**Kick-off: bench tube bender**

Plumbers' workshops, pipe fitters and small fabricators ask us for a hand-powered tube bender that bolts to the bench. They bend short runs of steel, stainless, copper and aluminium tube, a few dozen bends a day, and have no hydraulics or power at the bench. We plan 3,000 a year.

What it must do:

- Ship ready for 16 mm tube. The rated job is steel with a 1 mm wall, in any angle up to a true 180° after springback.
- Centre-line radius between 4 and 5.5 tube diameters, with no kinks and no sharp marks.
- Take tooling for other tubes from 10 to 25 mm later. The heaviest job will be steel 25 x 2. Changing size should take no more than five minutes with common hand tools.
- Hand force no more than 150 N on steel 16 x 1, and 500 N on 25 x 2.

What it must fit:

- Customers' bench plates have four M10 holes on a 106 mm square. The foot must stay within 150 mm square.
- Benches stand near walls and gangways. In use, no part of the tool may reach further than 750 mm from the centre of the bolt pattern. When idle, the limit is 450 mm.
- One person carries it to site, so the working tool weighs no more than 12 kg.
- Indoor workshops, with oil, swarf and damp hands.

We are a medium-sized hand-tool maker. We have saws, presses, welding, CNC lathes and mills, grinding and an assembly bench. Regular suppliers cover forgings, castings, laser cutting, plastics, heat treatment, plating, painting and standard hardware.

# The design

**What the tube asks for**

I start with the moment that bends the tube. A fully yielded round tube takes (D³ − d³)/6 times its yield stress. At 350 MPa, steel 16 x 1 needs 225 mm³ x 350 = 79 N m, and 25 x 2 needs 1,061 x 350 = 371 N m. So the everyday job is about 80 N m, and the frame is sized for 370 N m.

The hand has to supply that moment at the pivot, plus friction. For 500 N at 370 N m it must pull at 740 mm. With half a hand's width beyond that, the lever ends near 790 mm, over the 750 mm allowed. Those two targets conflict, and I come back to this in the check.

**Which part stands still**

One choice is a die that turns with the tube clamped to it, drawing the tube past a fixed shoe. That supports thin walls well, but it needs a tube clamp and a joint that drives the die with 370 N m and still comes apart for a change of size. The other is a standing die with a roller that walks round it and lays the tube into the groove. Here the tube's tail only has to be held in an eye. With a 1 mm wall at nearly 5 diameters I take the standing die.

Die and arm share one post. The die must not turn, and a key in its 30 mm bore would carry 370 N m / 15 mm = 25 kN. Instead a toe under the die reaches down beside the base's boss and bears on a stop block about 50 mm from the axis, where the force is 7.3 kN. On about 290 mm² of milled face that is 25 MPa. The stop works in the bending direction only, so the die simply lifts off.

**Die and eye**

The groove's root radius is 68.5 mm, so 16 mm tube bends at 76.5 mm on its centre line, or 4.8 diameters. The groove is 17 mm wide, so the tube drops in freely. It is 11 mm deep, and the roller's groove takes another 4.5 mm, so a roller closed right up encloses nearly the whole tube.

A half disc with a constant radius would stop at 180°, and springback of 3 to 5° would leave the bend short. A full disc would fill the place of the eye and its bolt. I keep the half disc and let the groove run on at full radius, 68.5 x sin 8° = 9.5 mm past the straight face, on a lip that clears the stop block. The root then turns 188°. Curling the groove's end in at R40 would need no lip, but would tighten the last 20° of a full bend to 48 mm, or 3 diameters.

The eye is a swivelling plate 9 mm thick. With about 18 mm between its land and the place where the tube beds in the die, the tail pushes with 80 N m / 0.018 m = 4.4 kN. Someone will try a 2 mm wall, so I size eye and bolt for 7.6 kN. The hole's edges are rounded to R2. A wave washer presses the eye on the die's boss with 35 N, so that friction keeps it where it is put.

**Setting the roller**

The roller must suit many dies and also close up on the tube. A row of pin holes for an 18 mm pin would need steps of about 25 mm, far too coarse. An eccentric with 84 mm of travel needs a throw of 42 mm, which does not fit a 45 mm arm. A screw does both. The roller's yoke hangs from a pin in a slot in the arm, and a captive thumb nut moves a Tr16x3 screw that cannot turn. The roller's axis runs from 51 to 135 mm from the post. The lead angle is atan(3 / (π x 14.5)) = 3.8°, below the friction angle of 5.7° at a coefficient of 0.1, so thrust does not unwind it.

With the roller 50 mm ahead of the bend, 370 N m gives a thrust of 7.4 kN; I use 7.5 kN. The side force at 126.5 mm is 2.9 kN, and flats on the pin's neck pass it to the slot. The screw's core of 12.5 mm sees 61 MPa.

The thrust acts well below the arm and bends it, so keels deepen it at the slot's inner end and over the thumb nut, with an R7 fillet at the end block. With a depth of 30 mm I estimate about 325 MPa at the slot's inner end in the heaviest job. Even EN-GJS-600-3, with a yield of 360 MPa at this thickness, would leave a margin of 1.1, too thin under a person's full pull. I want at most 360 / 1.5 = 240 MPa. So the arm is of that iron and 41 mm deep, or 45 mm as cast, and grows upwards because the yoke runs close beneath. The stress falls at least as fast as the depth grows, which gives at most 325 x 30 / 41 = 238 MPa. That is too close to rest on an estimate, so the stress must be worked out on the arm as drawn, then tested, before release.

**A lever that comes apart**

A one-piece lever would break the 450 mm idle limit. A fixed shank ends 401 mm from the post, and a loose 32 x 3.5 tube slips 76 mm over its thin end. The hand then sits at about 699 mm. At 370 N m it pulls 529 N, and where the shank leaves the arm the moment is 529 x 462 mm = 244 N m. The hollow 27 mm section takes that at 150 MPa, or 191 MPa with the friction estimated below; normalised C45 yields at about 300 MPa. The bore is needed because the adjusting screw's tail runs back into it.

**How the pieces are made**

At 3,000 a year patterns pay, and base, die, arm and yoke combine bosses, ribs and stops that would otherwise be welded up. All four are sand-cast ductile iron, with 1 to 2° of draft, mostly 3 mm fillets and about 2 mm or more of stock on the milled faces. Base, die and arm are painted, and the yoke is blackened.

Post, eye bolt, shank, screw, thumb nut, roller and pin are turned from bar. Post and pin are hardened and ground, and the roller is case-hardened, because they rub under load. The eye is laser-cut plate, milled to true thickness because the wave washer needs a known gap. The washer on the post's top is laser-cut from 4 mm plate, and the post is tapped for its screw before hardening. The extension is sawn tube, painted. The grip is moulded TPE, stretched over the tube's end.

I buy the wave washer, two M6 set screws, the M5 keeper screw, the M8 screw for the post, and the M12 washer and thin nut. The thin nut keeps the pin's tail 28 mm above the bench, over the heads of the M10 bolts.

**Putting it together**

1. Press the post into the base.
2. Bolt eye and wave washer to the die, and lower the die over the post with its toe against the stop.
3. Press the shank into the bare arm and lock it with its set screw.
4. Put the thumb nut in its barrel, fit the keeper, run in the screw, then push on the yoke and lock it.
5. Slide in the roller, drop the pin through, and fit washer and nut.
6. Lower the arm over the post, screw the washer to the post's top, and push the grip on the extension.

**Check against the brief**

A longer lever or gearing for 25 x 2 is open and not in the model that follows. It must be settled with the buyer before release, and the other open points below closed.

- *180° after springback:* the groove allows it, with 8° in hand; to be tested on each metal.
- *Radius of 4 to 5.5 diameters:* met, at 4.8 through the whole bend.
- *No kinks or sharp marks:* to be tested. The flat eye may leave a light mark on thin tube.
- *150 N on 16 x 1:* 79 / 0.699 = 113 N without friction. I estimate 144 N or more with greased bearings, so it isn't shown to be met. The pull must be measured, and friction cut if it passes 150 N, as the reach leaves no room for a longer lever. The extension is 420 mm long for this: at 350 mm the hand would sit at 629 mm and need 144 x 699 / 629 = 160 N.
- *500 N on 25 x 2:* missed, at 529 N before friction, with the hand already as far out as the reach allows. With friction as above, 500 N takes a hand at 370 x 144 / 113 / 500 = 0.94 m; will the buyer allow that for this size, or pay for gearing?
- *Reach:* met, 747 mm in use and 401 mm idle. The loose extension, laid beside the base, stays within 420 mm.
- *Mass:* met, 10.3 kg of the 12 kg allowed.
- *Foot and bolts:* met, 130 mm square within the 150 mm allowed, with four 11 mm holes on 106 mm.
- *Tube of 10 to 25 mm:* not proved. Tube of 25 fits only near 4 diameters, with its own roller. At 4.3 diameters a roller with a 26 mm root runs just 23 mm ahead, and its load doubles to 16 kN. At the small end, a roller axis closer than about 80 mm brings the yoke against the stop block, so those bends must start further round. The frame is sized for 7.5 kN, so the 25 mm die must be laid out near 4 diameters, and the smallest die and its eye set round to clear the block, before either size is released.
- *Size change in five minutes:* to be timed. Arm and die lift off by hand once the washer on the post is undone with a hex key, and another roller needs a spanner on the pin's nut.
- *Oil and damp:* iron and steel are painted, blackened or greased; to be tested.
- *A few dozen bends a day:* not shown; fatigue of the arm at its slot and wear of the adjusting thread have to be worked out, then tested.
- *3,000 a year:* the processes suit it; not costed.

The washer screwed to the post's top retains both die and arm. With only their weight to hold them down, a slanting pull or a carry could drop them on someone's feet. The post ends 0.3 mm above the arm and leaves it free to turn; undoing the washer adds to the size change.

I accept some other limits. The one-way stop means that the roller is backed off before the arm returns, so it is set again for each bend. There is no angle scale, and the user judges the overbend. Whether that will do for a true 180° stays open: the buyer must be asked, or a scale added.

design.py (build123d, millimetres) builds the pieces and their assembly, and ends with product, the parts list, where each made piece names the folder of its shop programs. Its other words: bodies: what moves as one, the first standing still; joins: how the copies of a body hold; joints: a tree, each at 0 in the pose drawn; after: joints that move first; holds_by: the pair that keeps a setting, or hand, or load; flexible: thin and springy; stops: copies that meet at the end of a range; couples: gears, screws, belts and cables; order: each copy with the way it comes from, and how far; show: about six seconds of the product at work; stands: false if it is held, hung or bolted down; mounted: what a wall, door or bench holds; beside: lies by the product; yearly: how many are made in a year; spec: the ratings, loads, sizes and flows of such a product; lead: screwed in along its way.

FILE: design.py
"""Bench-mounted manual tube bender, with the die for 16 mm tube."""
from math import asin, cos, degrees, hypot, radians, sin, tan

from build123d import *


# Die, arm, yoke, roller and roller pin have their origins in the plane of the tube
TUBE_D, TUBE_Z = 16, 61
DRAFT, ARM_DRAFT, CAST_FILLET, CAST_EDGE = 2, 1, 3, 1.5
STOCK = 2  # on cast faces that are machined
CHAMFER = 0.8
POST_PRESS, SHANK_PRESS = 0.045, 0.065  # of ground seats in H7 holes
SET_SCREW_D, SET_SCREW_L, SET_SEAT_W, SET_SEAT_DEPTH = 6, 8, 7, 1  # M6, from below, into a flat on the screw and a groove in the shank

# Base, for four M10 bench bolts
BASE_W, BASE_H, BASE_CORNER, BOLT_PITCH, BOLT_HOLE = 130, 15, 12, 106, 11
BOSS_D, BOSS_H, BOSS_FACE_D = 70, 40, 75
STOP_W, STOP_H = 25, 46
STOP_X, STOP_FOOT, STOP_RUN_OUT_D = -1, 29, 20  # the stop block's face is milled square

# Post
POST_SEAT_D, POST_SEAT_L = 28, 38  # pressed into the base
POST_DIE_D = 30
POST_ARM_D, POST_PLAY = 25, 0.08
RETAINER_D, RETAINER_T, RETAINER_HOLE, RETAINER_PLAY = 36, 4, 9, 0.3  # washer on the post's top, which keeps arm and die down
RETAINER_SCREW_D, RETAINER_SCREW_L = 8, 20  # M8

# Die: the groove takes tube of 16 mm outside diameter
DIE_R, RIM_H, RIM_R, WEB_R, WEB_H = 79.5, 28, 67, 56, 9
GROOVE_ROOT, GROOVE_W = 68.5, TUBE_D + 1
LIP_L, LIP_Y = GROOVE_ROOT * sin(radians(8)), 63  # the groove runs on for 8 degrees past the straight face, so that the tube is overbent for springback at full radius
HUB_D, HUB_HALF, HUB_STEP_D, HUB_STEP_Z = 58, TUBE_Z - BOSS_H, 52, 12
WEB_HOLE_D, WEB_HOLE_R, WEB_HOLE_ANGLE = 17, 45, 28
PAD_W, PAD_L, PAD_H = 22, 58, 20.5
TOE_START, TOE_END, TOE_H = 40, 61, 30  # reaches down beside the base's boss and bears on the stop block
LUG_D, LUG_Y, LUG_OUT, LUG_IN = 26, 46, 5, 36  # boss for the eye bolt
LUG_SEAT_D, LUG_SEAT_L = 15, 15  # the bolt's shoulder is sunk here and carries the tube's pull
LUG_THREAD, LUG_THREAD_L, LUG_DRILL, LUG_DRILL_L = 10, 35, 8.5, 38  # M10

# Eye, its shoulder bolt, and the wave washer that keeps the eye where it is put
EYE_T, EYE_EDGE, EYE_DROOP = 9, 2, 53.5  # out of use it is turned down on the base's edge
EYE_R, EYE_TAIL_R, EYE_L = 21, 14, GROOVE_ROOT + GROOVE_W / 2 - LUG_Y
WAVE_D, WAVE_BORE, WAVE_T, WAVE_H = 22, 15.2, 0.25, 0.9  # 1.58 high when free, it presses with 35 N
BOLT_AF, BOLT_HEAD_H = 22, 5
BOLT_SHOULDER_D, BOLT_SHOULDER_L, BOLT_THREAD_L = LUG_SEAT_D - 0.05, LUG_SEAT_L + EYE_T + WAVE_H, 17  # tightened to 35 N m
BOLT_RELIEF_D, RELIEF_W = 7.8, 3

# Arm
ARM_W, ARM_TOP, ARM_UNDER, ARM_END = 45, 70, 29, 215
ARCH_Z, ARCH_END, ARCH_SLOPE = 39, 35, 7
GAP_START, GAP_END, GAP_Z = 169, 200, 45
BARREL_START, BARREL_END, BARREL_BORE = 198, 237, 25
RIB_W, RIB_TOP, RIB_FILLET = 16, 55, 2
KEEL_W, KEEL_Z, KEEL_SLOPE, TRACK_START = 42, 32, 30, 25  # keels under the arch and the gap, where the roller's thrust bends the arm
KEEL_ROOT = 7  # fillet between the gap's keel and the end block
SLOT_START, SLOT_END, SLOT_W, RECESS_W, RECESS_DEPTH = 38, 140, 18.1, 27, 7
POST_STEP, POST_TOP = 2 * HUB_HALF - 0.5, HUB_HALF + ARM_TOP + RETAINER_PLAY

# Yoke, roller and roller pin
ROLLER_X = 126.5
YOKE_W, YOKE_NOSE, YOKE_BEVEL, YOKE_GAP, YOKE_THROAT, YOKE_BACK, YOKE_ROOT = 43, 15, 11, 30, 29, 39, 1
YOKE_TOP, YOKE_BOTTOM, YOKE_BOSS_D, YOKE_BOSS_END = ARM_UNDER - 0.3, -23, 28, 51.5
ROLLER_D, ROLLER_H, ROLLER_ROOT_D, ROLLER_EDGE = 44, 26, 35, 2
ROLLER_HUB_D, ROLLER_HUB_FILLET, ROLLER_L = 28, 0.8, YOKE_GAP - 0.4
PIN_HEAD_D, PIN_HEAD_H, PIN_CROWN_D, PIN_CROWN_H, PIN_FLATS = 30, 10, 21, 2.5, 26.5
PIN_SEAT = ARM_TOP - RECESS_DEPTH + 0.05
PIN_D, PILOT_D, PILOT_L, PIN_PLAY, PIN_UNDERCUT = 18, 14, 7.5, 0.08, 0.8
PIN_NECK_D, PIN_NECK_FLATS, PIN_NECK_Z = 21, SLOT_W - 0.2, ARM_UNDER + 0.5  # its flats take the side load to the slot's walls
PIN_THREAD, PIN_TAIL_L, PIN_RELIEF_D, WASHER_H, PIN_NUT_H = 12, 18, 9.4, 2.5, 6  # M12, with a thin nut that clears the bench bolts' heads

# Adjusting screw and thumb nut
SCREW_D, LEAD, FLANK, SCREW_L = 16, 3, 15, 102  # Tr16x3, which locks itself
SCREW_ROOT_D, SCREW_ROOT_W, NUT_BORE, NUT_ROOT_D, NUT_ROOT_W = 12.5, 1.2, 13, 16.5, 1
SPIGOT_D, SPIGOT_L, SPIGOT_PLAY, THREAD_CHAMFER = 12, 14, 0.05, 2  # the spigot's end takes the thrust on the socket's floor
SPIGOT_SET_AT = 6
NUT_D, NUT_H, NUT_FLOAT = 45, 11.5, 0.05
NUT_PHASE = (ROLLER_X + YOKE_BOSS_END + LEAD / 2 - BARREL_START + NUT_FLOAT + NUT_H) % LEAD - LEAD  # its groove lies over the screw's ridge
SLEEVE_L, SLEEVE_PLAY = 10, 0.1  # the nut's journal in the arm
KEEPER_D, KEEPER_L, KEEPER_AT = 5, 10, 5  # its head is tight on a spot face, and its tip stands free in the journal's groove
KEEPER_GROOVE_D, KEEPER_GROOVE_W, KEEPER_SPOT_D = 20.5, 5.5, 12
KEEPER_SEAT = KEEPER_GROOVE_D / 2 + 0.5 + KEEPER_L

# Shank, extension and grip
SHANK_D, SHANK_L, SHANK_STEP, SHANK_TAPER, SHANK_TIP_D = 28, 164, 82, 8, 24
SHANK_SEAT_D, SHANK_SEAT_L, SHANK_BLEND = 27, BARREL_END - BARREL_START - SLEEVE_L - 0.5, 4  # pressed to the floor of its bore
SHANK_BORE, SHANK_BORE_L, SHANK_SET_AT = 17, 83, SHANK_SEAT_L / 2
EXT_D, EXT_WALL, EXT_L, EXT_CHAMFER, EXT_AT, EXT_TURN = 32, 3.5, 420, 0.5, (-42, -172), 2.7
GRIP_D, GRIP_WAIST_D, GRIP_L, GRIP_COLLAR_L, GRIP_PITCH, GRIP_SWELLS = 37, 34.6, 93, 7, 11.5, 7
GRIP_END, GRIP_STRETCH = 2.5, 1
GRIP_AT = EXT_L + GRIP_END - GRIP_L
GRIP_X = BARREL_END + SHANK_STEP + SHANK_TAPER / 2 + GRIP_AT + GRIP_L / 2  # the hand's lever, with the extension on
EXT_LEAN = degrees(asin((GRIP_D - EXT_D) / 2 / (GRIP_AT + GRIP_COLLAR_L / 2)))

BELOW, ABOVE = (Align.CENTER, Align.CENTER, Align.MAX), (Align.CENTER, Align.CENTER, Align.MIN)


def run(height, angle=DRAFT):
    """How far a sloping wall moves over a height."""
    return height * tan(radians(angle))


def drafted(sketch, half, angle):
    """A sketch drawn out to both sides of a mould's parting."""
    with BuildPart() as solid:
        extrude(sketch, amount=half, taper=angle)
        mirror(about=Plane.XY)
    return solid.part


def thread_turns(crest_d, root_d, root_w, start, length):
    """The groove of a right-hand trapezoidal thread along Z, turn by turn."""
    root, mouth = root_d / 2, crest_d / 2 + (0.2 if crest_d > root_d else -0.2)
    mouth_w = root_w + 2 * run(abs(mouth - root), FLANK)
    with BuildPart() as turn:
        with BuildLine():
            path = Helix(LEAD, LEAD, root)
        with BuildSketch(Plane.XZ):
            Polygon((root, -root_w / 2), (mouth, -mouth_w / 2), (mouth, mouth_w / 2), (root, root_w / 2), align=None)
        sweep(path=path, is_frenet=True)
    return [Pos(Z=start + k * LEAD) * turn.part for k in range(-1, int(length / LEAD) + 2)]


def base_casting():
    with BuildPart() as base:
        with BuildSketch(Plane.XY.offset(-STOCK)):
            RectangleRounded(BASE_W, BASE_W, BASE_CORNER)
        extrude(amount=STOCK + BASE_H, taper=DRAFT)
        with BuildSketch(Plane.XY.offset(-STOCK)) as plan:  # boss and stop block
            Circle(BOSS_D / 2)
            with Locations((STOP_X + STOCK + run(STOP_H - BASE_H), 0)):
                Rectangle(STOP_W, BASE_W / 2, align=Align.MAX)
            fillet([v for v in plan.vertices() if -BOSS_D / 2 < v.Y < -1], CAST_FILLET)
        extrude(amount=STOCK + STOP_H, taper=DRAFT)
        plate = base.faces().filter_by(Plane.XY).sort_by(Axis.Z)[1]
        fillet(plate.edges().filter_by(lambda e: max(abs(e.center().X), abs(e.center().Y)) < BOLT_PITCH / 2), CAST_FILLET)
        fillet(base.faces().filter_by(Plane.XY).sort_by(Axis.Z)[-1].edges() + base.faces().sort_by(Axis.Y)[0].edges().filter_by(lambda e: e.center().Z > BASE_H / 2 + 1), CAST_EDGE)
    return base.part


def make_base():
    with BuildPart() as base:
        add(base_casting())
        split(bisect_by=Plane.XY)
        with Locations((0, 0, BOSS_H)):
            Cylinder(BOSS_FACE_D / 2, STOP_H, align=ABOVE, mode=Mode.SUBTRACT)
        with BuildSketch(Plane.XY.offset(STOP_FOOT)):  # the stop face
            with Locations((STOP_X + STOP_RUN_OUT_D / 2, -TOE_START - BASE_W / 4)):
                SlotCenterToCenter(BASE_W / 2, STOP_RUN_OUT_D, rotation=90)
        extrude(amount=STOP_H, mode=Mode.SUBTRACT)
        Hole(POST_SEAT_D / 2)
        with Locations((0, 0, BASE_H)), GridLocations(BOLT_PITCH, BOLT_PITCH, 2, 2):
            CounterSinkHole(BOLT_HOLE / 2, BOLT_HOLE / 2 + CHAMFER, counter_sink_angle=90)
    return base.part


def make_post():
    with BuildPart() as post:
        Cylinder((POST_SEAT_D + POST_PRESS) / 2, POST_SEAT_L, align=BELOW)
        Cylinder((POST_DIE_D - POST_PLAY) / 2, POST_STEP, align=ABOVE)
        chamfer(post.faces().sort_by(Axis.Z)[-1].edges(), CHAMFER)
        Cylinder((POST_ARM_D - POST_PLAY) / 2, POST_TOP, align=ABOVE)
        ends = post.faces().sort_by(Axis.Z)
        chamfer(ends[0].edges() + ends[-1].edges(), CHAMFER)
        with Locations((0, 0, POST_TOP)):
            Cylinder(RETAINER_SCREW_D / 2, RETAINER_SCREW_L, align=BELOW, mode=Mode.SUBTRACT)
    return post.part


def die_casting():
    """Parted through the middle of the groove."""
    rim, hub, step, end, web = DIE_R + run(GROOVE_W / 2), HUB_D / 2, HUB_STEP_D / 2 + STOCK, HUB_HALF + STOCK, WEB_H / 2
    with BuildSketch() as half:
        Polygon((0, 2 * DIE_R), (0, -LIP_Y), (-LIP_L, -LIP_Y), (-LIP_L, -2 * DIE_R), (2 * DIE_R, -2 * DIE_R), (2 * DIE_R, 2 * DIE_R), align=None)
        fillet([v for v in half.vertices() if v.X == 0 and v.Y < 0], CAST_FILLET)
    with BuildPart() as pad:
        with BuildSketch(Plane.XZ) as section:
            Polygon((0, 0), (0, -PAD_H), (PAD_W - run(PAD_H - web), -PAD_H), (PAD_W, -web), (1.2 * PAD_W, -web), (1.2 * PAD_W, 0), align=None)
            fillet([v for v in section.vertices() if PAD_W - 1 < v.X <= PAD_W], CAST_FILLET)
        extrude(amount=RIM_R + CAST_FILLET)
        split(bisect_by=Plane((0, -PAD_L, -PAD_H), z_dir=(0, 1, 1.6)))
    with BuildSketch() as plan:
        with Locations((PAD_W, -TOE_START)):
            RectangleRounded(PAD_W - STOP_X + STOCK + run(TOE_H), TOE_END - TOE_START, CAST_FILLET, align=Align.MAX)
    with BuildPart() as toe:
        extrude(plan.sketch, amount=-TOE_H, taper=DRAFT)
        fillet(toe.faces().sort_by(Axis.Z)[0].edges(), CAST_EDGE)
        extrude(plan.sketch, amount=web, taper=DRAFT)
    with BuildPart() as lug:
        with Locations(Plane.YZ.offset(-LUG_OUT - STOCK).shift_origin((-LUG_OUT - STOCK, LUG_Y, 0))):
            Cylinder(LUG_D / 2, STOCK + LUG_OUT + LUG_IN, align=ABOVE)
        fillet(lug.faces().sort_by(Axis.X)[-1].edges(), CAST_FILLET)
    with BuildPart() as die:
        with BuildSketch(Plane.XZ) as section:  # web and rim
            Polygon((0, 0), (rim, 0), (rim - run(RIM_H / 2), RIM_H / 2), (RIM_R, RIM_H / 2), (WEB_R, web),
                    (hub - 0.5, web), (hub - 0.5, HUB_STEP_Z - 3), (0, HUB_STEP_Z - 3), align=None)
            fillet([v for v in section.vertices() if v.X == RIM_R or v.Y == web], CAST_FILLET)
            mirror(about=Plane.XZ)
        revolve(axis=Axis.Z)
        add(pad)
        add(drafted(half.sketch, HUB_HALF, DRAFT), mode=Mode.INTERSECT)  # the straight face and the lip
        with BuildSketch(Plane.XZ):  # hub
            Polygon((0, -end), (hub - run(end), -end), (hub, 0), (hub - run(HUB_STEP_Z - 2), HUB_STEP_Z - 2),
                    (step - run(end - HUB_STEP_Z), end), (0, end), align=None)
        revolve(axis=Axis.Z)
        add(lug)
        add(toe)
    return die.part


def make_die():
    half, centre = GROOVE_W / 2, GROOVE_ROOT + GROOVE_W / 2
    with BuildSketch(Plane.XZ) as groove:
        with Locations((centre, 0)):
            Circle(half)
        Polygon((centre, -half), (DIE_R - CHAMFER, -half), (DIE_R + 2, -half - CHAMFER - 2),
                (DIE_R + 2, half + CHAMFER + 2), (DIE_R - CHAMFER, half), (centre, half), align=None)
    with BuildPart() as die:
        add(die_casting())
        split(bisect_by=Plane.XY.offset(HUB_HALF), keep=Keep.BOTTOM)
        with Locations((0, 0, -HUB_HALF)):
            Cylinder(HUB_D / 2, HUB_HALF, align=BELOW, mode=Mode.SUBTRACT)
        with BuildSketch(Plane.XZ):  # the step on the hub
            with Locations((HUB_STEP_D / 2, HUB_STEP_Z)):
                Rectangle(HUB_D - HUB_STEP_D, HUB_HALF, align=Align.MIN)
        revolve(axis=Axis.Z, mode=Mode.SUBTRACT)
        revolve(Rot(Z=-105) * groove.sketch, Axis.Z, 210, mode=Mode.SUBTRACT)  # out past both ends
        Hole(POST_DIE_D / 2)
        with Locations((0, 0, WEB_H / 2)), PolarLocations(WEB_HOLE_R, 2, -WEB_HOLE_ANGLE, 2 * WEB_HOLE_ANGLE, endpoint=True):
            CounterSinkHole(WEB_HOLE_D / 2, WEB_HOLE_D / 2 + CHAMFER, counter_sink_angle=90)
        with Locations((STOP_X, -(TOE_START + TOE_END) / 2, 0)):  # the toe's face
            Box(2 * STOCK, TOE_END - TOE_START + 2, 3 * TOE_H, align=(Align.MAX, Align.CENTER, Align.CENTER), mode=Mode.SUBTRACT)
        with Locations(Plane((-LUG_OUT, LUG_Y, 0), z_dir=(-1, 0, 0))):
            Cylinder(LUG_D / 2 + 1, LUG_OUT, align=ABOVE, mode=Mode.SUBTRACT)
            Cylinder(LUG_SEAT_D / 2, LUG_SEAT_L, align=BELOW, mode=Mode.SUBTRACT)
            Cylinder(LUG_THREAD / 2, LUG_THREAD_L, align=BELOW, mode=Mode.SUBTRACT)
            Cylinder(LUG_DRILL / 2, LUG_DRILL_L, align=BELOW, mode=Mode.SUBTRACT)
    return die.part


def make_eye():
    lean = degrees(asin((EYE_R - EYE_TAIL_R) / EYE_L))
    with BuildPart() as eye:
        with BuildSketch():
            with BuildLine():
                tail = CenterArc((0, 0), EYE_TAIL_R, 90 + lean, 180 - 2 * lean)
                head = CenterArc((EYE_L, 0), EYE_R, -90 - lean, 180 + 2 * lean)
                Line(tail @ 1, head @ 0)
                Line(head @ 1, tail @ 0)
            make_face()
        extrude(amount=EYE_T)
        Hole(LUG_SEAT_D / 2)
        with Locations((EYE_L, 0)):
            Hole(GROOVE_W / 2)
        fillet(eye.edges(Select.LAST).filter_by(GeomType.CIRCLE), EYE_EDGE)  # no edge bites into the tube
    return eye.part


def make_eye_bolt():
    top, thread, relief = BOLT_SHOULDER_L + BOLT_HEAD_H, LUG_THREAD / 2, BOLT_RELIEF_D / 2
    with BuildPart() as bolt:
        with BuildSketch(Plane.XZ):
            Polygon((0, -BOLT_THREAD_L), (relief, -BOLT_THREAD_L), (thread, thread - relief - BOLT_THREAD_L), (thread, -RELIEF_W),
                    (relief, -RELIEF_W), (relief, 0), (BOLT_SHOULDER_D / 2, 0), (BOLT_SHOULDER_D / 2, BOLT_SHOULDER_L),
                    (BOLT_AF / 2 + 2, BOLT_SHOULDER_L), (BOLT_AF / 2 + 2, top - run(2.5, 30)), (BOLT_AF / 2 - 0.5, top), (0, top), align=None)
        revolve(axis=Axis.Z)
        with BuildSketch():
            RegularPolygon(BOLT_AF / 2, 6, major_radius=False)
        extrude(amount=2 * top, both=True, mode=Mode.INTERSECT)
    return bolt.part


def arm_blend(width):
    """The fillet where the arm's boss or barrel runs into a wall at z = 0."""
    reach = ARM_W / 2 + CAST_FILLET
    with BuildPart() as blend:
        Cylinder(reach, CAST_FILLET, align=BELOW)
        with Locations((0, 0, -CAST_FILLET)):
            Torus(reach, CAST_FILLET, mode=Mode.SUBTRACT)
        Box(ARM_W, width, ARM_W, align=(Align.MIN, Align.CENTER, Align.CENTER), mode=Mode.INTERSECT)
    return blend.part


def arm_keel(roof, outline):
    """A rib with a side view of outline, whose flanks slope in below the roof."""
    foot = KEEL_W / 2 - run(roof - HUB_HALF, KEEL_SLOPE)
    with BuildPart() as keel:
        with BuildSketch(Plane.YZ):
            Polygon((0, HUB_HALF), (foot, HUB_HALF), (KEEL_W / 2, roof), (KEEL_W / 2, ARM_TOP), (0, ARM_TOP), align=None)
            mirror(about=Plane.YZ)
        extrude(amount=ARM_END)
        add(Plane.XZ * drafted(outline, ARM_W / 2, ARM_DRAFT), mode=Mode.INTERSECT)
    return keel.part

def arm_casting():
    """Parted on its middle plane, XZ."""
    r, top, under, slope = ARM_W / 2, ARM_TOP + STOCK, ARM_UNDER - STOCK, run(ARM_W / 2, ARM_DRAFT)
    with BuildSketch() as side:
        Polygon((-slope, top), (-slope, ARCH_Z), (ARCH_END, ARCH_Z), (ARCH_END + ARCH_SLOPE, under), (GAP_START, under),
                (GAP_START, GAP_Z), (GAP_END, GAP_Z), (GAP_END, -slope), (ARM_END, -slope), (ARM_END, top), align=None)
        fillet([v for v in side.vertices() if v.X > 0 and v.Y in (ARCH_Z, GAP_Z)], CAST_FILLET)
    with BuildSketch() as arch:
        Polygon((0, top), (0, under), (SLOT_END, under), (SLOT_END, top), align=None)
    with BuildSketch() as gap:
        Polygon((SLOT_END, top), (SLOT_END, under), (GAP_START, under), (GAP_START + ARCH_SLOPE, KEEL_Z),
                (GAP_END + 1, KEEL_Z), (GAP_END + 1, top), align=None)
        fillet([v for v in gap.vertices() if v.Y == KEEL_Z and v.X < GAP_END], CAST_FILLET)
    with BuildSketch() as wall:
        Polygon((GAP_END, 0), (ARM_END - 1, 0), (ARM_END - 1, top), (GAP_END, top), align=None)
    with BuildPart() as keel:  # filleted all round where it runs into the end block
        add(arm_keel(GAP_Z, gap.sketch))
        add(Plane.XZ * drafted(wall.sketch, ARM_W, ARM_DRAFT))
        fillet(keel.edges(Select.NEW).filter_by(lambda e: e.center().Z < ARM_TOP - 1), KEEL_ROOT)
        Box(2 * ARM_END, KEEL_W, 2 * ARM_TOP, mode=Mode.INTERSECT)
    with BuildSketch() as rib:
        Polygon((ARM_END - 1, 0), (BARREL_END - 1, 0), (BARREL_END - 1, r + 2), (ARM_END - 1, RIB_TOP), align=None)
    with BuildPart() as arm:
        add(Plane.XZ * drafted(side.sketch, r, ARM_DRAFT))
        flanks = arm.faces().filter_by(Plane.XZ).edges()
        fillet(flanks.filter_by(lambda e: e.center().X > GAP_START - 1 and 1 < e.center().Z < ARM_TOP), CAST_EDGE)
        with Locations((0, 0, HUB_HALF - STOCK)):  # pivot boss
            Cylinder(r, top - HUB_HALF + STOCK, align=ABOVE)
        with Locations(Plane.YZ.offset(BARREL_START - STOCK)):  # barrel for the thumb nut and the shank
            Cylinder(r, BARREL_END - BARREL_START + 2 * STOCK, align=ABOVE)
        add(arm_keel(ARCH_Z, arch.sketch))
        add(keel)
        with Locations(Pos(X=ARM_END - slope) * Rot(Y=-90), Pos(X=GAP_END + slope) * Rot(0, 90, 180)):
            add(arm_blend(ARM_W - 2 * CAST_EDGE - 1))
        with Locations((0, 0, under + slope)):
            add(arm_blend(KEEL_W - 2 * run(ARCH_Z - under, KEEL_SLOPE)))
        add(Plane.XZ * drafted(rib.sketch, RIB_W / 2, ARM_DRAFT))
        fillet(arm.edges(Select.NEW).filter_by(lambda e: abs(e.center().Y) > RIB_W / 2 - 0.1), RIB_FILLET)
    return arm.part

def make_arm():
    with BuildPart() as arm:
        add(arm_casting())
        split(bisect_by=Plane.XY.offset(ARM_TOP), keep=Keep.BOTTOM)
        split(bisect_by=Plane.YZ.offset(BARREL_END), keep=Keep.BOTTOM)
        with BuildSketch(Plane.XZ):  # the faces that bear on the die's hub, the yoke and the thumb nut
            for x0, x1, z in (-ARM_W, ARM_W, HUB_HALF), (TRACK_START, BARREL_START, ARM_UNDER):
                with Locations((x0, z)):
                    Rectangle(x1 - x0, 2 * ARM_W, align=(Align.MIN, Align.MAX))
        extrude(amount=ARM_W, both=True, mode=Mode.SUBTRACT)
        Hole(POST_ARM_D / 2)
        for width, depth in (SLOT_W, ARM_TOP), (RECESS_W, RECESS_DEPTH):
            with BuildSketch(Plane.XY.offset(ARM_TOP)):
                with Locations(((SLOT_START + SLOT_END) / 2, 0)):
                    SlotCenterToCenter(SLOT_END - SLOT_START, width)
            extrude(amount=-depth, mode=Mode.SUBTRACT)
        chamfer(arm.faces().sort_by(Axis.Z)[-1].edges(), CHAMFER)
        with Locations(Plane.YZ.offset(BARREL_END)):
            Cylinder(BARREL_BORE / 2, BARREL_END - BARREL_START, align=BELOW, mode=Mode.SUBTRACT)
            CounterSinkHole(SHANK_SEAT_D / 2, SHANK_SEAT_D / 2 + CHAMFER / 2, SHANK_SEAT_L, 90)
        with Locations((BARREL_END - SHANK_SET_AT, 0, 0)):
            Cylinder(SET_SCREW_D / 2, ARM_W, align=BELOW, mode=Mode.SUBTRACT)
        with Locations((BARREL_START + KEEPER_AT, 0, 0)):
            Cylinder(KEEPER_D / 2, ARM_W, align=BELOW, mode=Mode.SUBTRACT)
            with Locations((0, 0, -KEEPER_SEAT)):
                Cylinder(KEEPER_SPOT_D / 2, ARM_W, align=BELOW, mode=Mode.SUBTRACT)
    return arm.part


def yoke_casting():
    """Parted on its middle plane, XZ."""
    top, bottom, jaw, throat = YOKE_TOP + STOCK, YOKE_BOTTOM - STOCK, YOKE_GAP / 2 - STOCK, YOKE_THROAT - STOCK
    with BuildSketch() as side:
        Polygon((-YOKE_NOSE, top), (-YOKE_NOSE, jaw), (throat, jaw), (throat, -jaw), (-YOKE_NOSE, -jaw),
                (-YOKE_NOSE, bottom), (YOKE_BACK, bottom), (YOKE_BACK, top), align=None)
        fillet([v for v in side.vertices() if v.X == throat], CAST_FILLET)
    with BuildPart() as yoke:
        add(Plane.XZ * drafted(side.sketch, YOKE_W / 2, ARM_DRAFT))
        chamfer(yoke.faces().filter_by(Plane.XZ).edges().group_by(Axis.X)[0], YOKE_BEVEL)
        with Locations(Plane.YZ.offset(YOKE_THROAT)):
            Cylinder(YOKE_BOSS_D / 2, YOKE_BOSS_END + STOCK - YOKE_THROAT, align=ABOVE)
        fillet(yoke.edges(Select.NEW), CAST_FILLET)
    return yoke.part


def make_yoke():
    with BuildPart() as yoke:
        add(yoke_casting())
        split(bisect_by=Plane.XY.offset(YOKE_TOP), keep=Keep.BOTTOM)
        split(bisect_by=Plane.XY.offset(YOKE_BOTTOM))
        split(bisect_by=Plane.YZ.offset(YOKE_BOSS_END), keep=Keep.BOTTOM)
        with BuildSketch(Plane.XZ):
            RectangleRounded(2 * YOKE_THROAT, YOKE_GAP, YOKE_ROOT)
        extrude(amount=YOKE_W, both=True, mode=Mode.SUBTRACT)
        Cylinder(PIN_D / 2, YOKE_TOP, align=ABOVE, mode=Mode.SUBTRACT)
        Hole(PILOT_D / 2)
        with Locations(Plane.YZ.offset(YOKE_BOSS_END)):
            CounterSinkHole(SPIGOT_D / 2, SPIGOT_D / 2 + CHAMFER / 2, SPIGOT_L, 90)
        with Locations((YOKE_BOSS_END - SPIGOT_SET_AT, 0, 0)):
            Cylinder(SET_SCREW_D / 2, YOKE_W, align=BELOW, mode=Mode.SUBTRACT)
    return yoke.part


def make_roller():
    with BuildPart() as roller:
        Cylinder(ROLLER_D / 2, ROLLER_H)
        Torus((ROLLER_ROOT_D + GROOVE_W) / 2, GROOVE_W / 2, mode=Mode.SUBTRACT)
        rims = roller.edges().filter_by(GeomType.CIRCLE).group_by(SortBy.RADIUS)[-1].sort_by(Axis.Z)
        fillet(rims[1:3], ROLLER_EDGE)
        chamfer(roller.faces().filter_by(Plane.XY).edges(), CHAMFER)
        Cylinder(ROLLER_HUB_D / 2, ROLLER_L)
        fillet(roller.edges(Select.NEW), ROLLER_HUB_FILLET)
        Hole(PIN_D / 2)
    return roller.part


def make_roller_pin():
    head, neck, body, pilot, thread, relief = (d / 2 for d in (PIN_HEAD_D, PIN_NECK_D, PIN_D - PIN_PLAY, PILOT_D - PIN_PLAY, PIN_THREAD, PIN_RELIEF_D))
    top, shoulder = PIN_SEAT + PIN_HEAD_H, -YOKE_GAP / 2
    tail, tip = shoulder - PILOT_L, shoulder - PIN_TAIL_L
    with BuildPart() as pin:
        with BuildSketch(Plane.XZ):
            Polygon((0, tip), (relief, tip), (thread, tip + thread - relief), (thread, tail), (pilot, tail), (pilot, shoulder),
                    (body - CHAMFER / 2, shoulder), (body, shoulder + CHAMFER), (body, PIN_NECK_Z), (neck, PIN_NECK_Z), (neck, PIN_SEAT),
                    (head, PIN_SEAT), (head, top - PIN_CROWN_H), (PIN_CROWN_D / 2, top), (0, top), align=None)
            with Locations((relief, tail)):  # thread relief
                SlotOverall(PIN_D, RELIEF_W, align=(Align.MIN, Align.MAX), mode=Mode.SUBTRACT)
            with Locations((body, PIN_NECK_Z - PIN_UNDERCUT), (pilot, shoulder - PIN_UNDERCUT)):  # run-outs for grinding
                Circle(PIN_UNDERCUT, mode=Mode.SUBTRACT)
        revolve(axis=Axis.Z)
        with BuildSketch(Plane.YZ):  # flats that run in the arm's recess and slot
            for across, z0, z1 in (PIN_FLATS, PIN_SEAT, top), (PIN_NECK_FLATS, PIN_NECK_Z, PIN_SEAT):
                with Locations((across / 2, z0)):
                    Rectangle(head, z1 - z0, align=Align.MIN)
            mirror(about=Plane.YZ)
        extrude(amount=PIN_HEAD_D, both=True, mode=Mode.SUBTRACT)
    return pin.part


def make_screw():
    with BuildPart() as screw:
        Cylinder(SCREW_D / 2, SCREW_L, align=ABOVE)
        chamfer(screw.edges().filter_by(GeomType.CIRCLE), THREAD_CHAMFER)
        Cylinder((SPIGOT_D - SPIGOT_PLAY) / 2, SPIGOT_L, align=BELOW)
        chamfer(screw.faces().sort_by(Axis.Z)[0].edges(), CHAMFER)
        for turn in thread_turns(SCREW_D, SCREW_ROOT_D, SCREW_ROOT_W, 0, SCREW_L):
            add(turn, mode=Mode.SUBTRACT)
        with Locations((SPIGOT_D / 2 - SET_SEAT_DEPTH, 0, -SPIGOT_SET_AT)):
            Box(SPIGOT_D, SPIGOT_D, SET_SEAT_W, align=(Align.MIN, Align.CENTER, Align.CENTER), mode=Mode.SUBTRACT)
    return screw.part


def make_thumb_nut():
    with BuildPart() as nut:
        Cylinder(NUT_D / 2, NUT_H, align=BELOW)  # knurled
        chamfer(nut.edges().filter_by(GeomType.CIRCLE), CHAMFER)
        Cylinder((BARREL_BORE - SLEEVE_PLAY) / 2, SLEEVE_L, align=ABOVE)
        with BuildSketch(Plane.XZ):
            with Locations((KEEPER_GROOVE_D / 2, KEEPER_AT + NUT_FLOAT)):
                Rectangle(BARREL_BORE, KEEPER_GROOVE_W, align=(Align.MIN, Align.CENTER))
        revolve(axis=Axis.Z, mode=Mode.SUBTRACT)
        Hole(NUT_BORE / 2)
        chamfer(nut.edges().filter_by(GeomType.CIRCLE).group_by(SortBy.RADIUS)[0], THREAD_CHAMFER)
        for turn in thread_turns(NUT_BORE, NUT_ROOT_D, NUT_ROOT_W, NUT_PHASE - NUT_H, NUT_H + SLEEVE_L):
            add(turn, mode=Mode.SUBTRACT)
    return nut.part


def make_shank():
    seat, thick, thin, bore = (d / 2 for d in (SHANK_SEAT_D + SHANK_PRESS, SHANK_D, SHANK_TIP_D, SHANK_BORE))
    with BuildPart() as shank:
        with BuildSketch(Plane.XZ):
            Polygon((0, -SHANK_SEAT_L), (seat - 0.3, -SHANK_SEAT_L), (seat, 1 - SHANK_SEAT_L), (seat, 0), (thick, SHANK_BLEND), (thick, SHANK_STEP),
                    (thin, SHANK_STEP + SHANK_TAPER), (thin, SHANK_L - CHAMFER), (thin - CHAMFER, SHANK_L), (0, SHANK_L), align=None)
            with Locations((SHANK_SEAT_D / 2 - SET_SEAT_DEPTH, -SHANK_SET_AT)):  # groove for the set screw, midway, where the seat bears least
                Rectangle(SHANK_D, SET_SEAT_W, align=(Align.MIN, Align.CENTER), mode=Mode.SUBTRACT)
        revolve(axis=Axis.Z)
        with Locations((0, 0, -SHANK_SEAT_L)):  # room for the screw's tail
            Cylinder(bore, SHANK_BORE_L, align=ABOVE, mode=Mode.SUBTRACT)
    return shank.part


def make_extension():
    with BuildPart() as extension:
        Cylinder(EXT_D / 2, EXT_L, align=ABOVE)
        Hole(EXT_D / 2 - EXT_WALL)
        chamfer(extension.edges().filter_by(GeomType.CIRCLE), EXT_CHAMFER)
    return extension.part


def make_grip():
    crest, waist, bore = GRIP_D / 2, GRIP_WAIST_D / 2, (EXT_D - GRIP_STRETCH) / 2
    waists = [GRIP_COLLAR_L + k * GRIP_PITCH for k in range(GRIP_SWELLS + 1)]
    with BuildPart() as grip:
        with BuildSketch(Plane.XZ):
            with BuildLine():
                ThreePointArc((waist - 0.5, 0), (crest, GRIP_COLLAR_L / 2), (waist, waists[0]))
                for z in waists[:-1]:
                    ThreePointArc((waist, z), (crest, z + GRIP_PITCH / 2), (waist, z + GRIP_PITCH))
                ThreePointArc((waist, waists[-1]), (crest - 0.5, waists[-1] + 2), (waist - 1, GRIP_L))
                Polyline((waist - 1, GRIP_L), (0, GRIP_L), (0, GRIP_L - GRIP_END), (bore, GRIP_L - GRIP_END), (bore, 0), (waist - 0.5, 0))
            make_face()
        revolve(axis=Axis.Z)
    return grip.part


def make_retainer():
    with BuildPart() as retainer:
        Cylinder(RETAINER_D / 2, RETAINER_T, align=ABOVE)
        Hole(RETAINER_HOLE / 2)
    return retainer.part


def make_retainer_screw():
    with BuildPart() as screw:
        Cylinder(RETAINER_SCREW_D / 2, RETAINER_SCREW_L, align=BELOW)
        chamfer(screw.faces().sort_by(Axis.Z)[0].edges(), 0.8)
        Cylinder(13 / 2, RETAINER_SCREW_D, align=ABOVE)
        with BuildSketch(Plane.XY.offset(RETAINER_SCREW_D)):
            RegularPolygon(6 / 2, 6, major_radius=False)
        extrude(amount=-4, mode=Mode.SUBTRACT)
    return screw.part


def make_pin_nut():
    with BuildPart() as nut:
        with BuildSketch():
            RegularPolygon(18 / 2, 6, major_radius=False)
        extrude(amount=PIN_NUT_H)
        Hole(PIN_THREAD / 2)
    return nut.part


def make_washer():
    with BuildPart() as washer:
        Cylinder(24 / 2, WASHER_H, align=ABOVE)
        Hole(13 / 2)
    return washer.part


def make_keeper_screw():
    with BuildPart() as screw:
        Cylinder(KEEPER_D / 2, KEEPER_L, align=BELOW)
        chamfer(screw.faces().sort_by(Axis.Z)[0].edges(), 0.6)
        Cylinder(8.5 / 2, KEEPER_D, align=ABOVE)
        with BuildSketch(Plane.XY.offset(KEEPER_D)):
            RegularPolygon(4 / 2, 6, major_radius=False)
        extrude(amount=-2.75, mode=Mode.SUBTRACT)
    return screw.part


def make_set_screw():
    with BuildPart() as screw:
        Cylinder(SET_SCREW_D / 2, SET_SCREW_L, align=BELOW)
        chamfer(screw.faces().sort_by(Axis.Z)[0].edges(), 0.6)
        with BuildSketch():
            RegularPolygon(3 / 2, 6, major_radius=False)
        extrude(amount=-3.1, mode=Mode.SUBTRACT)
    return screw.part


def make_wave_washer():
    wave, turn = (WAVE_H - WAVE_T) / 2, [radians(a) for a in range(0, 360, 10)]
    rims = [Edge.make_spline([(d / 2 * cos(a), d / 2 * sin(a), wave + wave * cos(3 * a)) for a in turn], periodic=True) for d in (WAVE_BORE, WAVE_D)]
    with BuildPart() as washer:
        extrude(Face.make_surface_from_curves(*rims), amount=WAVE_T, dir=(0, 0, 1))
    return washer.part


if __name__ == "__main__":
    level, along_x = Pos(Z=TUBE_Z), Rot(Y=90)
    carriage = level * Pos(X=ROLLER_X)
    lug = level * Pos(-LUG_OUT, LUG_Y) * Rot(Y=-90)
    lying = Pos(*EXT_AT, EXT_D / 2) * Rot(Z=EXT_TURN) * Rot(Y=90 - EXT_LEAN)
    set_screw = Pos(Z=SET_SEAT_DEPTH - SET_SCREW_L) * Rot(X=180) * make_set_screw()
    assembly = Compound(children=[
        Location() * make_base(),  # Base-1
        Pos(Z=BOSS_H) * make_post(),  # Post-1
        level * make_die(),  # Die-1
        lug * Rot(Z=90 + EYE_DROOP) * make_eye(),  # Eye-1
        lug * Pos(Z=EYE_T) * make_wave_washer(),  # Wave washer-1
        lug * Pos(Z=-LUG_SEAT_L) * make_eye_bolt(),  # Eye bolt-1
        level * make_arm(),  # Arm-1
        level * Pos(X=BARREL_END) * along_x * make_shank(),  # Shank-1
        level * Pos(BARREL_END - SHANK_SET_AT, 0, -SHANK_SEAT_D / 2) * set_screw,  # Set screw-1
        level * Pos(X=BARREL_START - NUT_FLOAT) * along_x * make_thumb_nut(),  # Thumb nut-1
        level * Pos(BARREL_START + KEEPER_AT, 0, -KEEPER_SEAT) * Rot(X=180) * make_keeper_screw(),  # Keeper screw-1
        carriage * make_yoke(),  # Yoke-1
        carriage * Pos(X=YOKE_BOSS_END) * along_x * make_screw(),  # Screw-1
        carriage * Pos(YOKE_BOSS_END - SPIGOT_SET_AT, 0, -SPIGOT_D / 2) * set_screw,  # Set screw-2
        carriage * make_roller(),  # Roller-1
        carriage * make_roller_pin(),  # Roller pin-1
        carriage * Pos(Z=YOKE_BOTTOM - WASHER_H) * make_washer(),  # Washer-1
        carriage * Pos(Z=YOKE_BOTTOM - WASHER_H - PIN_NUT_H) * make_pin_nut(),  # Pin nut-1
        Pos(Z=BOSS_H + POST_TOP) * make_retainer(),  # Retainer-1
        Pos(Z=BOSS_H + POST_TOP + RETAINER_T) * make_retainer_screw(),  # Retainer screw-1
        lying * make_extension(),  # Extension-1
        lying * Pos(Z=GRIP_AT) * make_grip(),  # Grip-1
    ])

UP, DOWN, OUT, IN = [0, 0, 1], [0, 0, -1], [1, 0, 0], [-1, 0, 0]
FEED_OUT = ROLLER_X + YOKE_BOSS_END - (BARREL_START - NUT_FLOAT - NUT_H)  # the yoke meets the thumb nut
FEED_IN = ROLLER_X - (ROLLER_D + HUB_D) / 2 + run(GROOVE_W / 2)  # the roller meets the die's hub
SWING_START, SWING_BEND = 70, 185  # the roller runs ahead of the bend, and goes past 180 degrees for springback
FEED_BEND = ROLLER_X - (GROOVE_ROOT + TUBE_D + ROLLER_ROOT_D / 2) / sin(radians(SWING_START))  # the roller touches the straight tube
EYE_UP = EYE_DROOP + 92.7  # upright, the eye meets the die's hub
ALONG_EYE = [0, cos(radians(EYE_DROOP)), -sin(radians(EYE_DROOP))]
PER_MM = 360 / LEAD
TORQUE, THRUST = 370_000, 7500  # N mm and N, for the frame's heaviest job, steel tube 25 x 2

product = {
    "name": "Bench tube bender",
    "yearly": 3000,
    "pieces": {
        "Base": {"folder": "base", "material": "ductile iron", "finish": "#e8c800 paint"},
        "Post": {"folder": "post", "material": "alloy steel 42CrMo4", "finish": "steel"},
        "Retainer": {"folder": "retainer", "material": "structural steel S355", "finish": "blackened steel"},
        "Die": {"folder": "die", "material": "ductile iron", "finish": "black paint",
                "threads": [{"male": False, "d": LUG_THREAD, "pitch": 1.5, "from": [LUG_SEAT_L - LUG_OUT, LUG_Y, 0], "to": [LUG_THREAD_L - LUG_OUT, LUG_Y, 0]}]},
        "Eye": {"folder": "eye", "material": "structural steel S355", "finish": "blackened steel"},
        "Eye bolt": {"folder": "eye_bolt", "material": "alloy steel 42CrMo4", "finish": "blackened steel",  # bar as sold, about 30 HRC
                     "threads": [{"male": True, "d": LUG_THREAD, "pitch": 1.5, "from": [0, 0, -RELIEF_W], "to": [0, 0, -BOLT_THREAD_L]}]},
        "Arm": {"folder": "arm", "material": "ductile iron", "finish": "#e8c800 paint"},  # the grade is EN-GJS-600-3
        "Shank": {"folder": "shank", "material": "steel C45", "finish": "blackened steel"},
        "Thumb nut": {"folder": "thumb_nut", "material": "free-cutting steel 11SMnPb30", "finish": "#6b4030 oxidised steel"},
        "Yoke": {"folder": "yoke", "material": "ductile iron", "finish": "blackened steel"},
        "Screw": {"folder": "screw", "material": "steel C45", "finish": "blackened steel"},
        "Roller": {"folder": "roller", "material": "case-hardening steel 16MnCr5", "finish": "blackened steel"},
        "Roller pin": {"folder": "roller_pin", "material": "alloy steel 42CrMo4", "finish": "blackened steel"},
        "Extension": {"folder": "extension", "material": "structural steel S355", "finish": "#e8c800 paint"},
        "Grip": {"folder": "grip", "material": "TPE", "finish": "black plastic"},
        "Keeper screw": {"bought": "ISO4762 M5x10"},
        "Retainer screw": {"bought": "ISO4762 M8x20"},
        "Set screw": {"bought": "ISO4026 M6x8"},
        "Wave washer": {"bought": "wave spring washer 15 x 22 x 0.25, for 15 mm shaft, 35 N", "material": "spring steel", "finish": "bright steel",
                        "grams": 0.39, "flexible": True},
        "Washer": {"bought": "ISO7089 M12"},
        "Pin nut": {"bought": "ISO4035 M12"},
    },
    "bodies": {
        "frame": ["Base-1", "Post-1", "Die-1", "Eye bolt-1", "Wave washer-1", "Retainer-1", "Retainer screw-1", "Extension-1", "Grip-1"],
        "eye": ["Eye-1"],
        "arm": ["Arm-1", "Shank-1", "Set screw-1", "Keeper screw-1"],
        "nut": ["Thumb nut-1"],
        "carriage": ["Yoke-1", "Screw-1", "Set screw-2", "Roller pin-1", "Washer-1", "Pin nut-1"],
        "roller": ["Roller-1"],
    },
    # The die lifts off, and is stopped only in the way of bending: it can be turned back from the stop block
    "joins": [["Post-1", "Base-1", "press"], ["Die-1", "Base-1", "rests"], ["Shank-1", "Arm-1", "press"], ["Grip-1", "Extension-1", "press"]],

    "joints": [
        {"name": "swing", "type": "hinge", "on": "frame", "moves": "arm", "at": [0, 0, TUBE_Z + HUB_HALF], "axis": UP},
        {"name": "eye", "type": "hinge", "on": "frame", "moves": "eye", "at": [-LUG_OUT, LUG_Y, TUBE_Z], "axis": OUT, "range": [0, EYE_UP],
         "holds_by": ["Wave washer-1", "Eye-1"]},
        # The whole travel is free only behind the die; in front of it the roller stops on the tube or the rim
        {"name": "adjust", "type": "hinge", "on": "arm", "moves": "nut", "at": [BARREL_START, 0, TUBE_Z], "axis": OUT,
         "range": [FEED_OUT * PER_MM, FEED_IN * PER_MM], "after": {"swing": 180}},
        {"name": "feed", "type": "slide", "on": "arm", "moves": "carriage", "at": [ROLLER_X, 0, TUBE_Z], "axis": IN,
         "range": [FEED_OUT, FEED_IN], "after": {"swing": 180}},
        {"name": "roll", "type": "hinge", "on": "carriage", "moves": "roller", "at": [ROLLER_X, 0, TUBE_Z], "axis": UP},
    ],
    "couples": [{"follows": "feed", "drive": "adjust", "ratio": 1 / PER_MM, "between": ["Screw-1", "Thumb nut-1"]}],
    "stops": [{"joint": "feed", "at": FEED_OUT, "between": ["Yoke-1", "Thumb nut-1"]},
              {"joint": "feed", "at": FEED_IN, "between": ["Roller-1", "Die-1"]},
              {"joint": "eye", "at": 0, "between": ["Eye-1", "Base-1"]},
              {"joint": "eye", "at": EYE_UP, "between": ["Eye-1", "Die-1"]}],
    "order": [
        {"put": ["Base-1"]},
        {"put": ["Post-1"], "from": UP, "travel": 45},
        {"group": "die", "steps": [
            {"put": ["Die-1"]},
            {"put": ["Eye-1"], "from": IN, "travel": 35},
            {"put": ["Wave washer-1"], "from": IN, "travel": 25},
            {"put": ["Eye bolt-1"], "from": IN, "travel": 60}]},
        {"put": ["@die"], "from": UP, "travel": 110},
        {"group": "arm", "steps": [
            {"put": ["Arm-1"]},
            {"put": ["Shank-1"], "from": OUT, "travel": 35},
            {"put": ["Set screw-1"], "from": DOWN, "travel": 20},
            {"put": ["Thumb nut-1"], "path": [[-15, 0, 0], [0, 0, -50]]},
            {"put": ["Keeper screw-1"], "from": DOWN, "travel": 20},
            {"put": ["Screw-1"], "path": [[-96, 0, 0], [0, 0, -40]], "lead": LEAD, "at": [BARREL_START, 0, TUBE_Z]},
            {"put": ["Yoke-1"], "path": [[-20, 0, 0], [0, 0, -60]]},
            {"put": ["Set screw-2"], "from": DOWN, "travel": 25},
            {"put": ["Roller-1"], "from": [0, -1, 0], "travel": 50},
            {"put": ["Roller pin-1"], "from": UP, "travel": 120},
            {"put": ["Washer-1"], "from": DOWN, "travel": 20},
            {"put": ["Pin nut-1"], "from": DOWN, "travel": 20}]},
        {"put": ["@arm"], "from": UP, "travel": 100},
        {"put": ["Retainer-1"], "from": UP, "travel": 30},
        {"put": ["Retainer screw-1"], "from": UP, "travel": 40},
        {"group": "handle", "steps": [
            {"put": ["Extension-1"]},
            {"put": ["Grip-1"], "from": list((Rot(Z=EXT_TURN) * Rot(Y=-EXT_LEAN) * Pos(X=1)).position), "travel": 95}]},
        {"put": ["@handle"], "from": UP, "travel": 50},
    ],
    "show": [
        {"move": {"eye": EYE_DROOP, "swing": SWING_START}, "seconds": 1},
        {"move": {"adjust": FEED_BEND * PER_MM}, "seconds": 1.5},
        {"move": {"swing": SWING_START - SWING_BEND, "roll": -920}, "seconds": 2.5},
        {"move": {"adjust": 0}, "seconds": 1},
        {"move": {"swing": 0, "eye": 0}, "seconds": 1},
    ],
    "stands": False,
    "mounted": ["Base-1"],
    "beside": ["Extension-1", "Grip-1"],
    "spec": {
        "grams": 10300,
        "work": [{"drive": "adjust", "by": "hand", "out": "feed", "travel": 70, "newtons": 300}],
        "loads": [
            {"on": "Roller-1", "newtons": hypot(THRUST, TORQUE / ROLLER_X), "way": [THRUST, TORQUE / ROLLER_X, 0], "at": [ROLLER_X - ROLLER_ROOT_D / 2, 0, TUBE_Z]},
            {"on": "Die-1", "newtons": hypot(THRUST, TORQUE / GROOVE_ROOT), "way": [-THRUST, -TORQUE / GROOVE_ROOT, 0], "at": [GROOVE_ROOT, 0, TUBE_Z]},
            {"on": "Shank-1", "newtons": TORQUE / (BARREL_END + SHANK_L), "way": [0, -1, 0], "at": [BARREL_END + SHANK_L, 0, TUBE_Z]},
            {"on": "Shank-1", "newtons": TORQUE / GRIP_X, "way": [0, -1, 0], "at": [GRIP_X, 0, TUBE_Z]},  # through the extension
            {"on": "Eye-1", "newtons": 7600, "way": ALONG_EYE,  # the tail of steel tube 16 x 2, twice the wall that this die is rated for
             "at": [EYE_EDGE - LUG_OUT - EYE_T, LUG_Y + EYE_L * ALONG_EYE[1], TUBE_Z + EYE_L * ALONG_EYE[2]]}],
    },
}
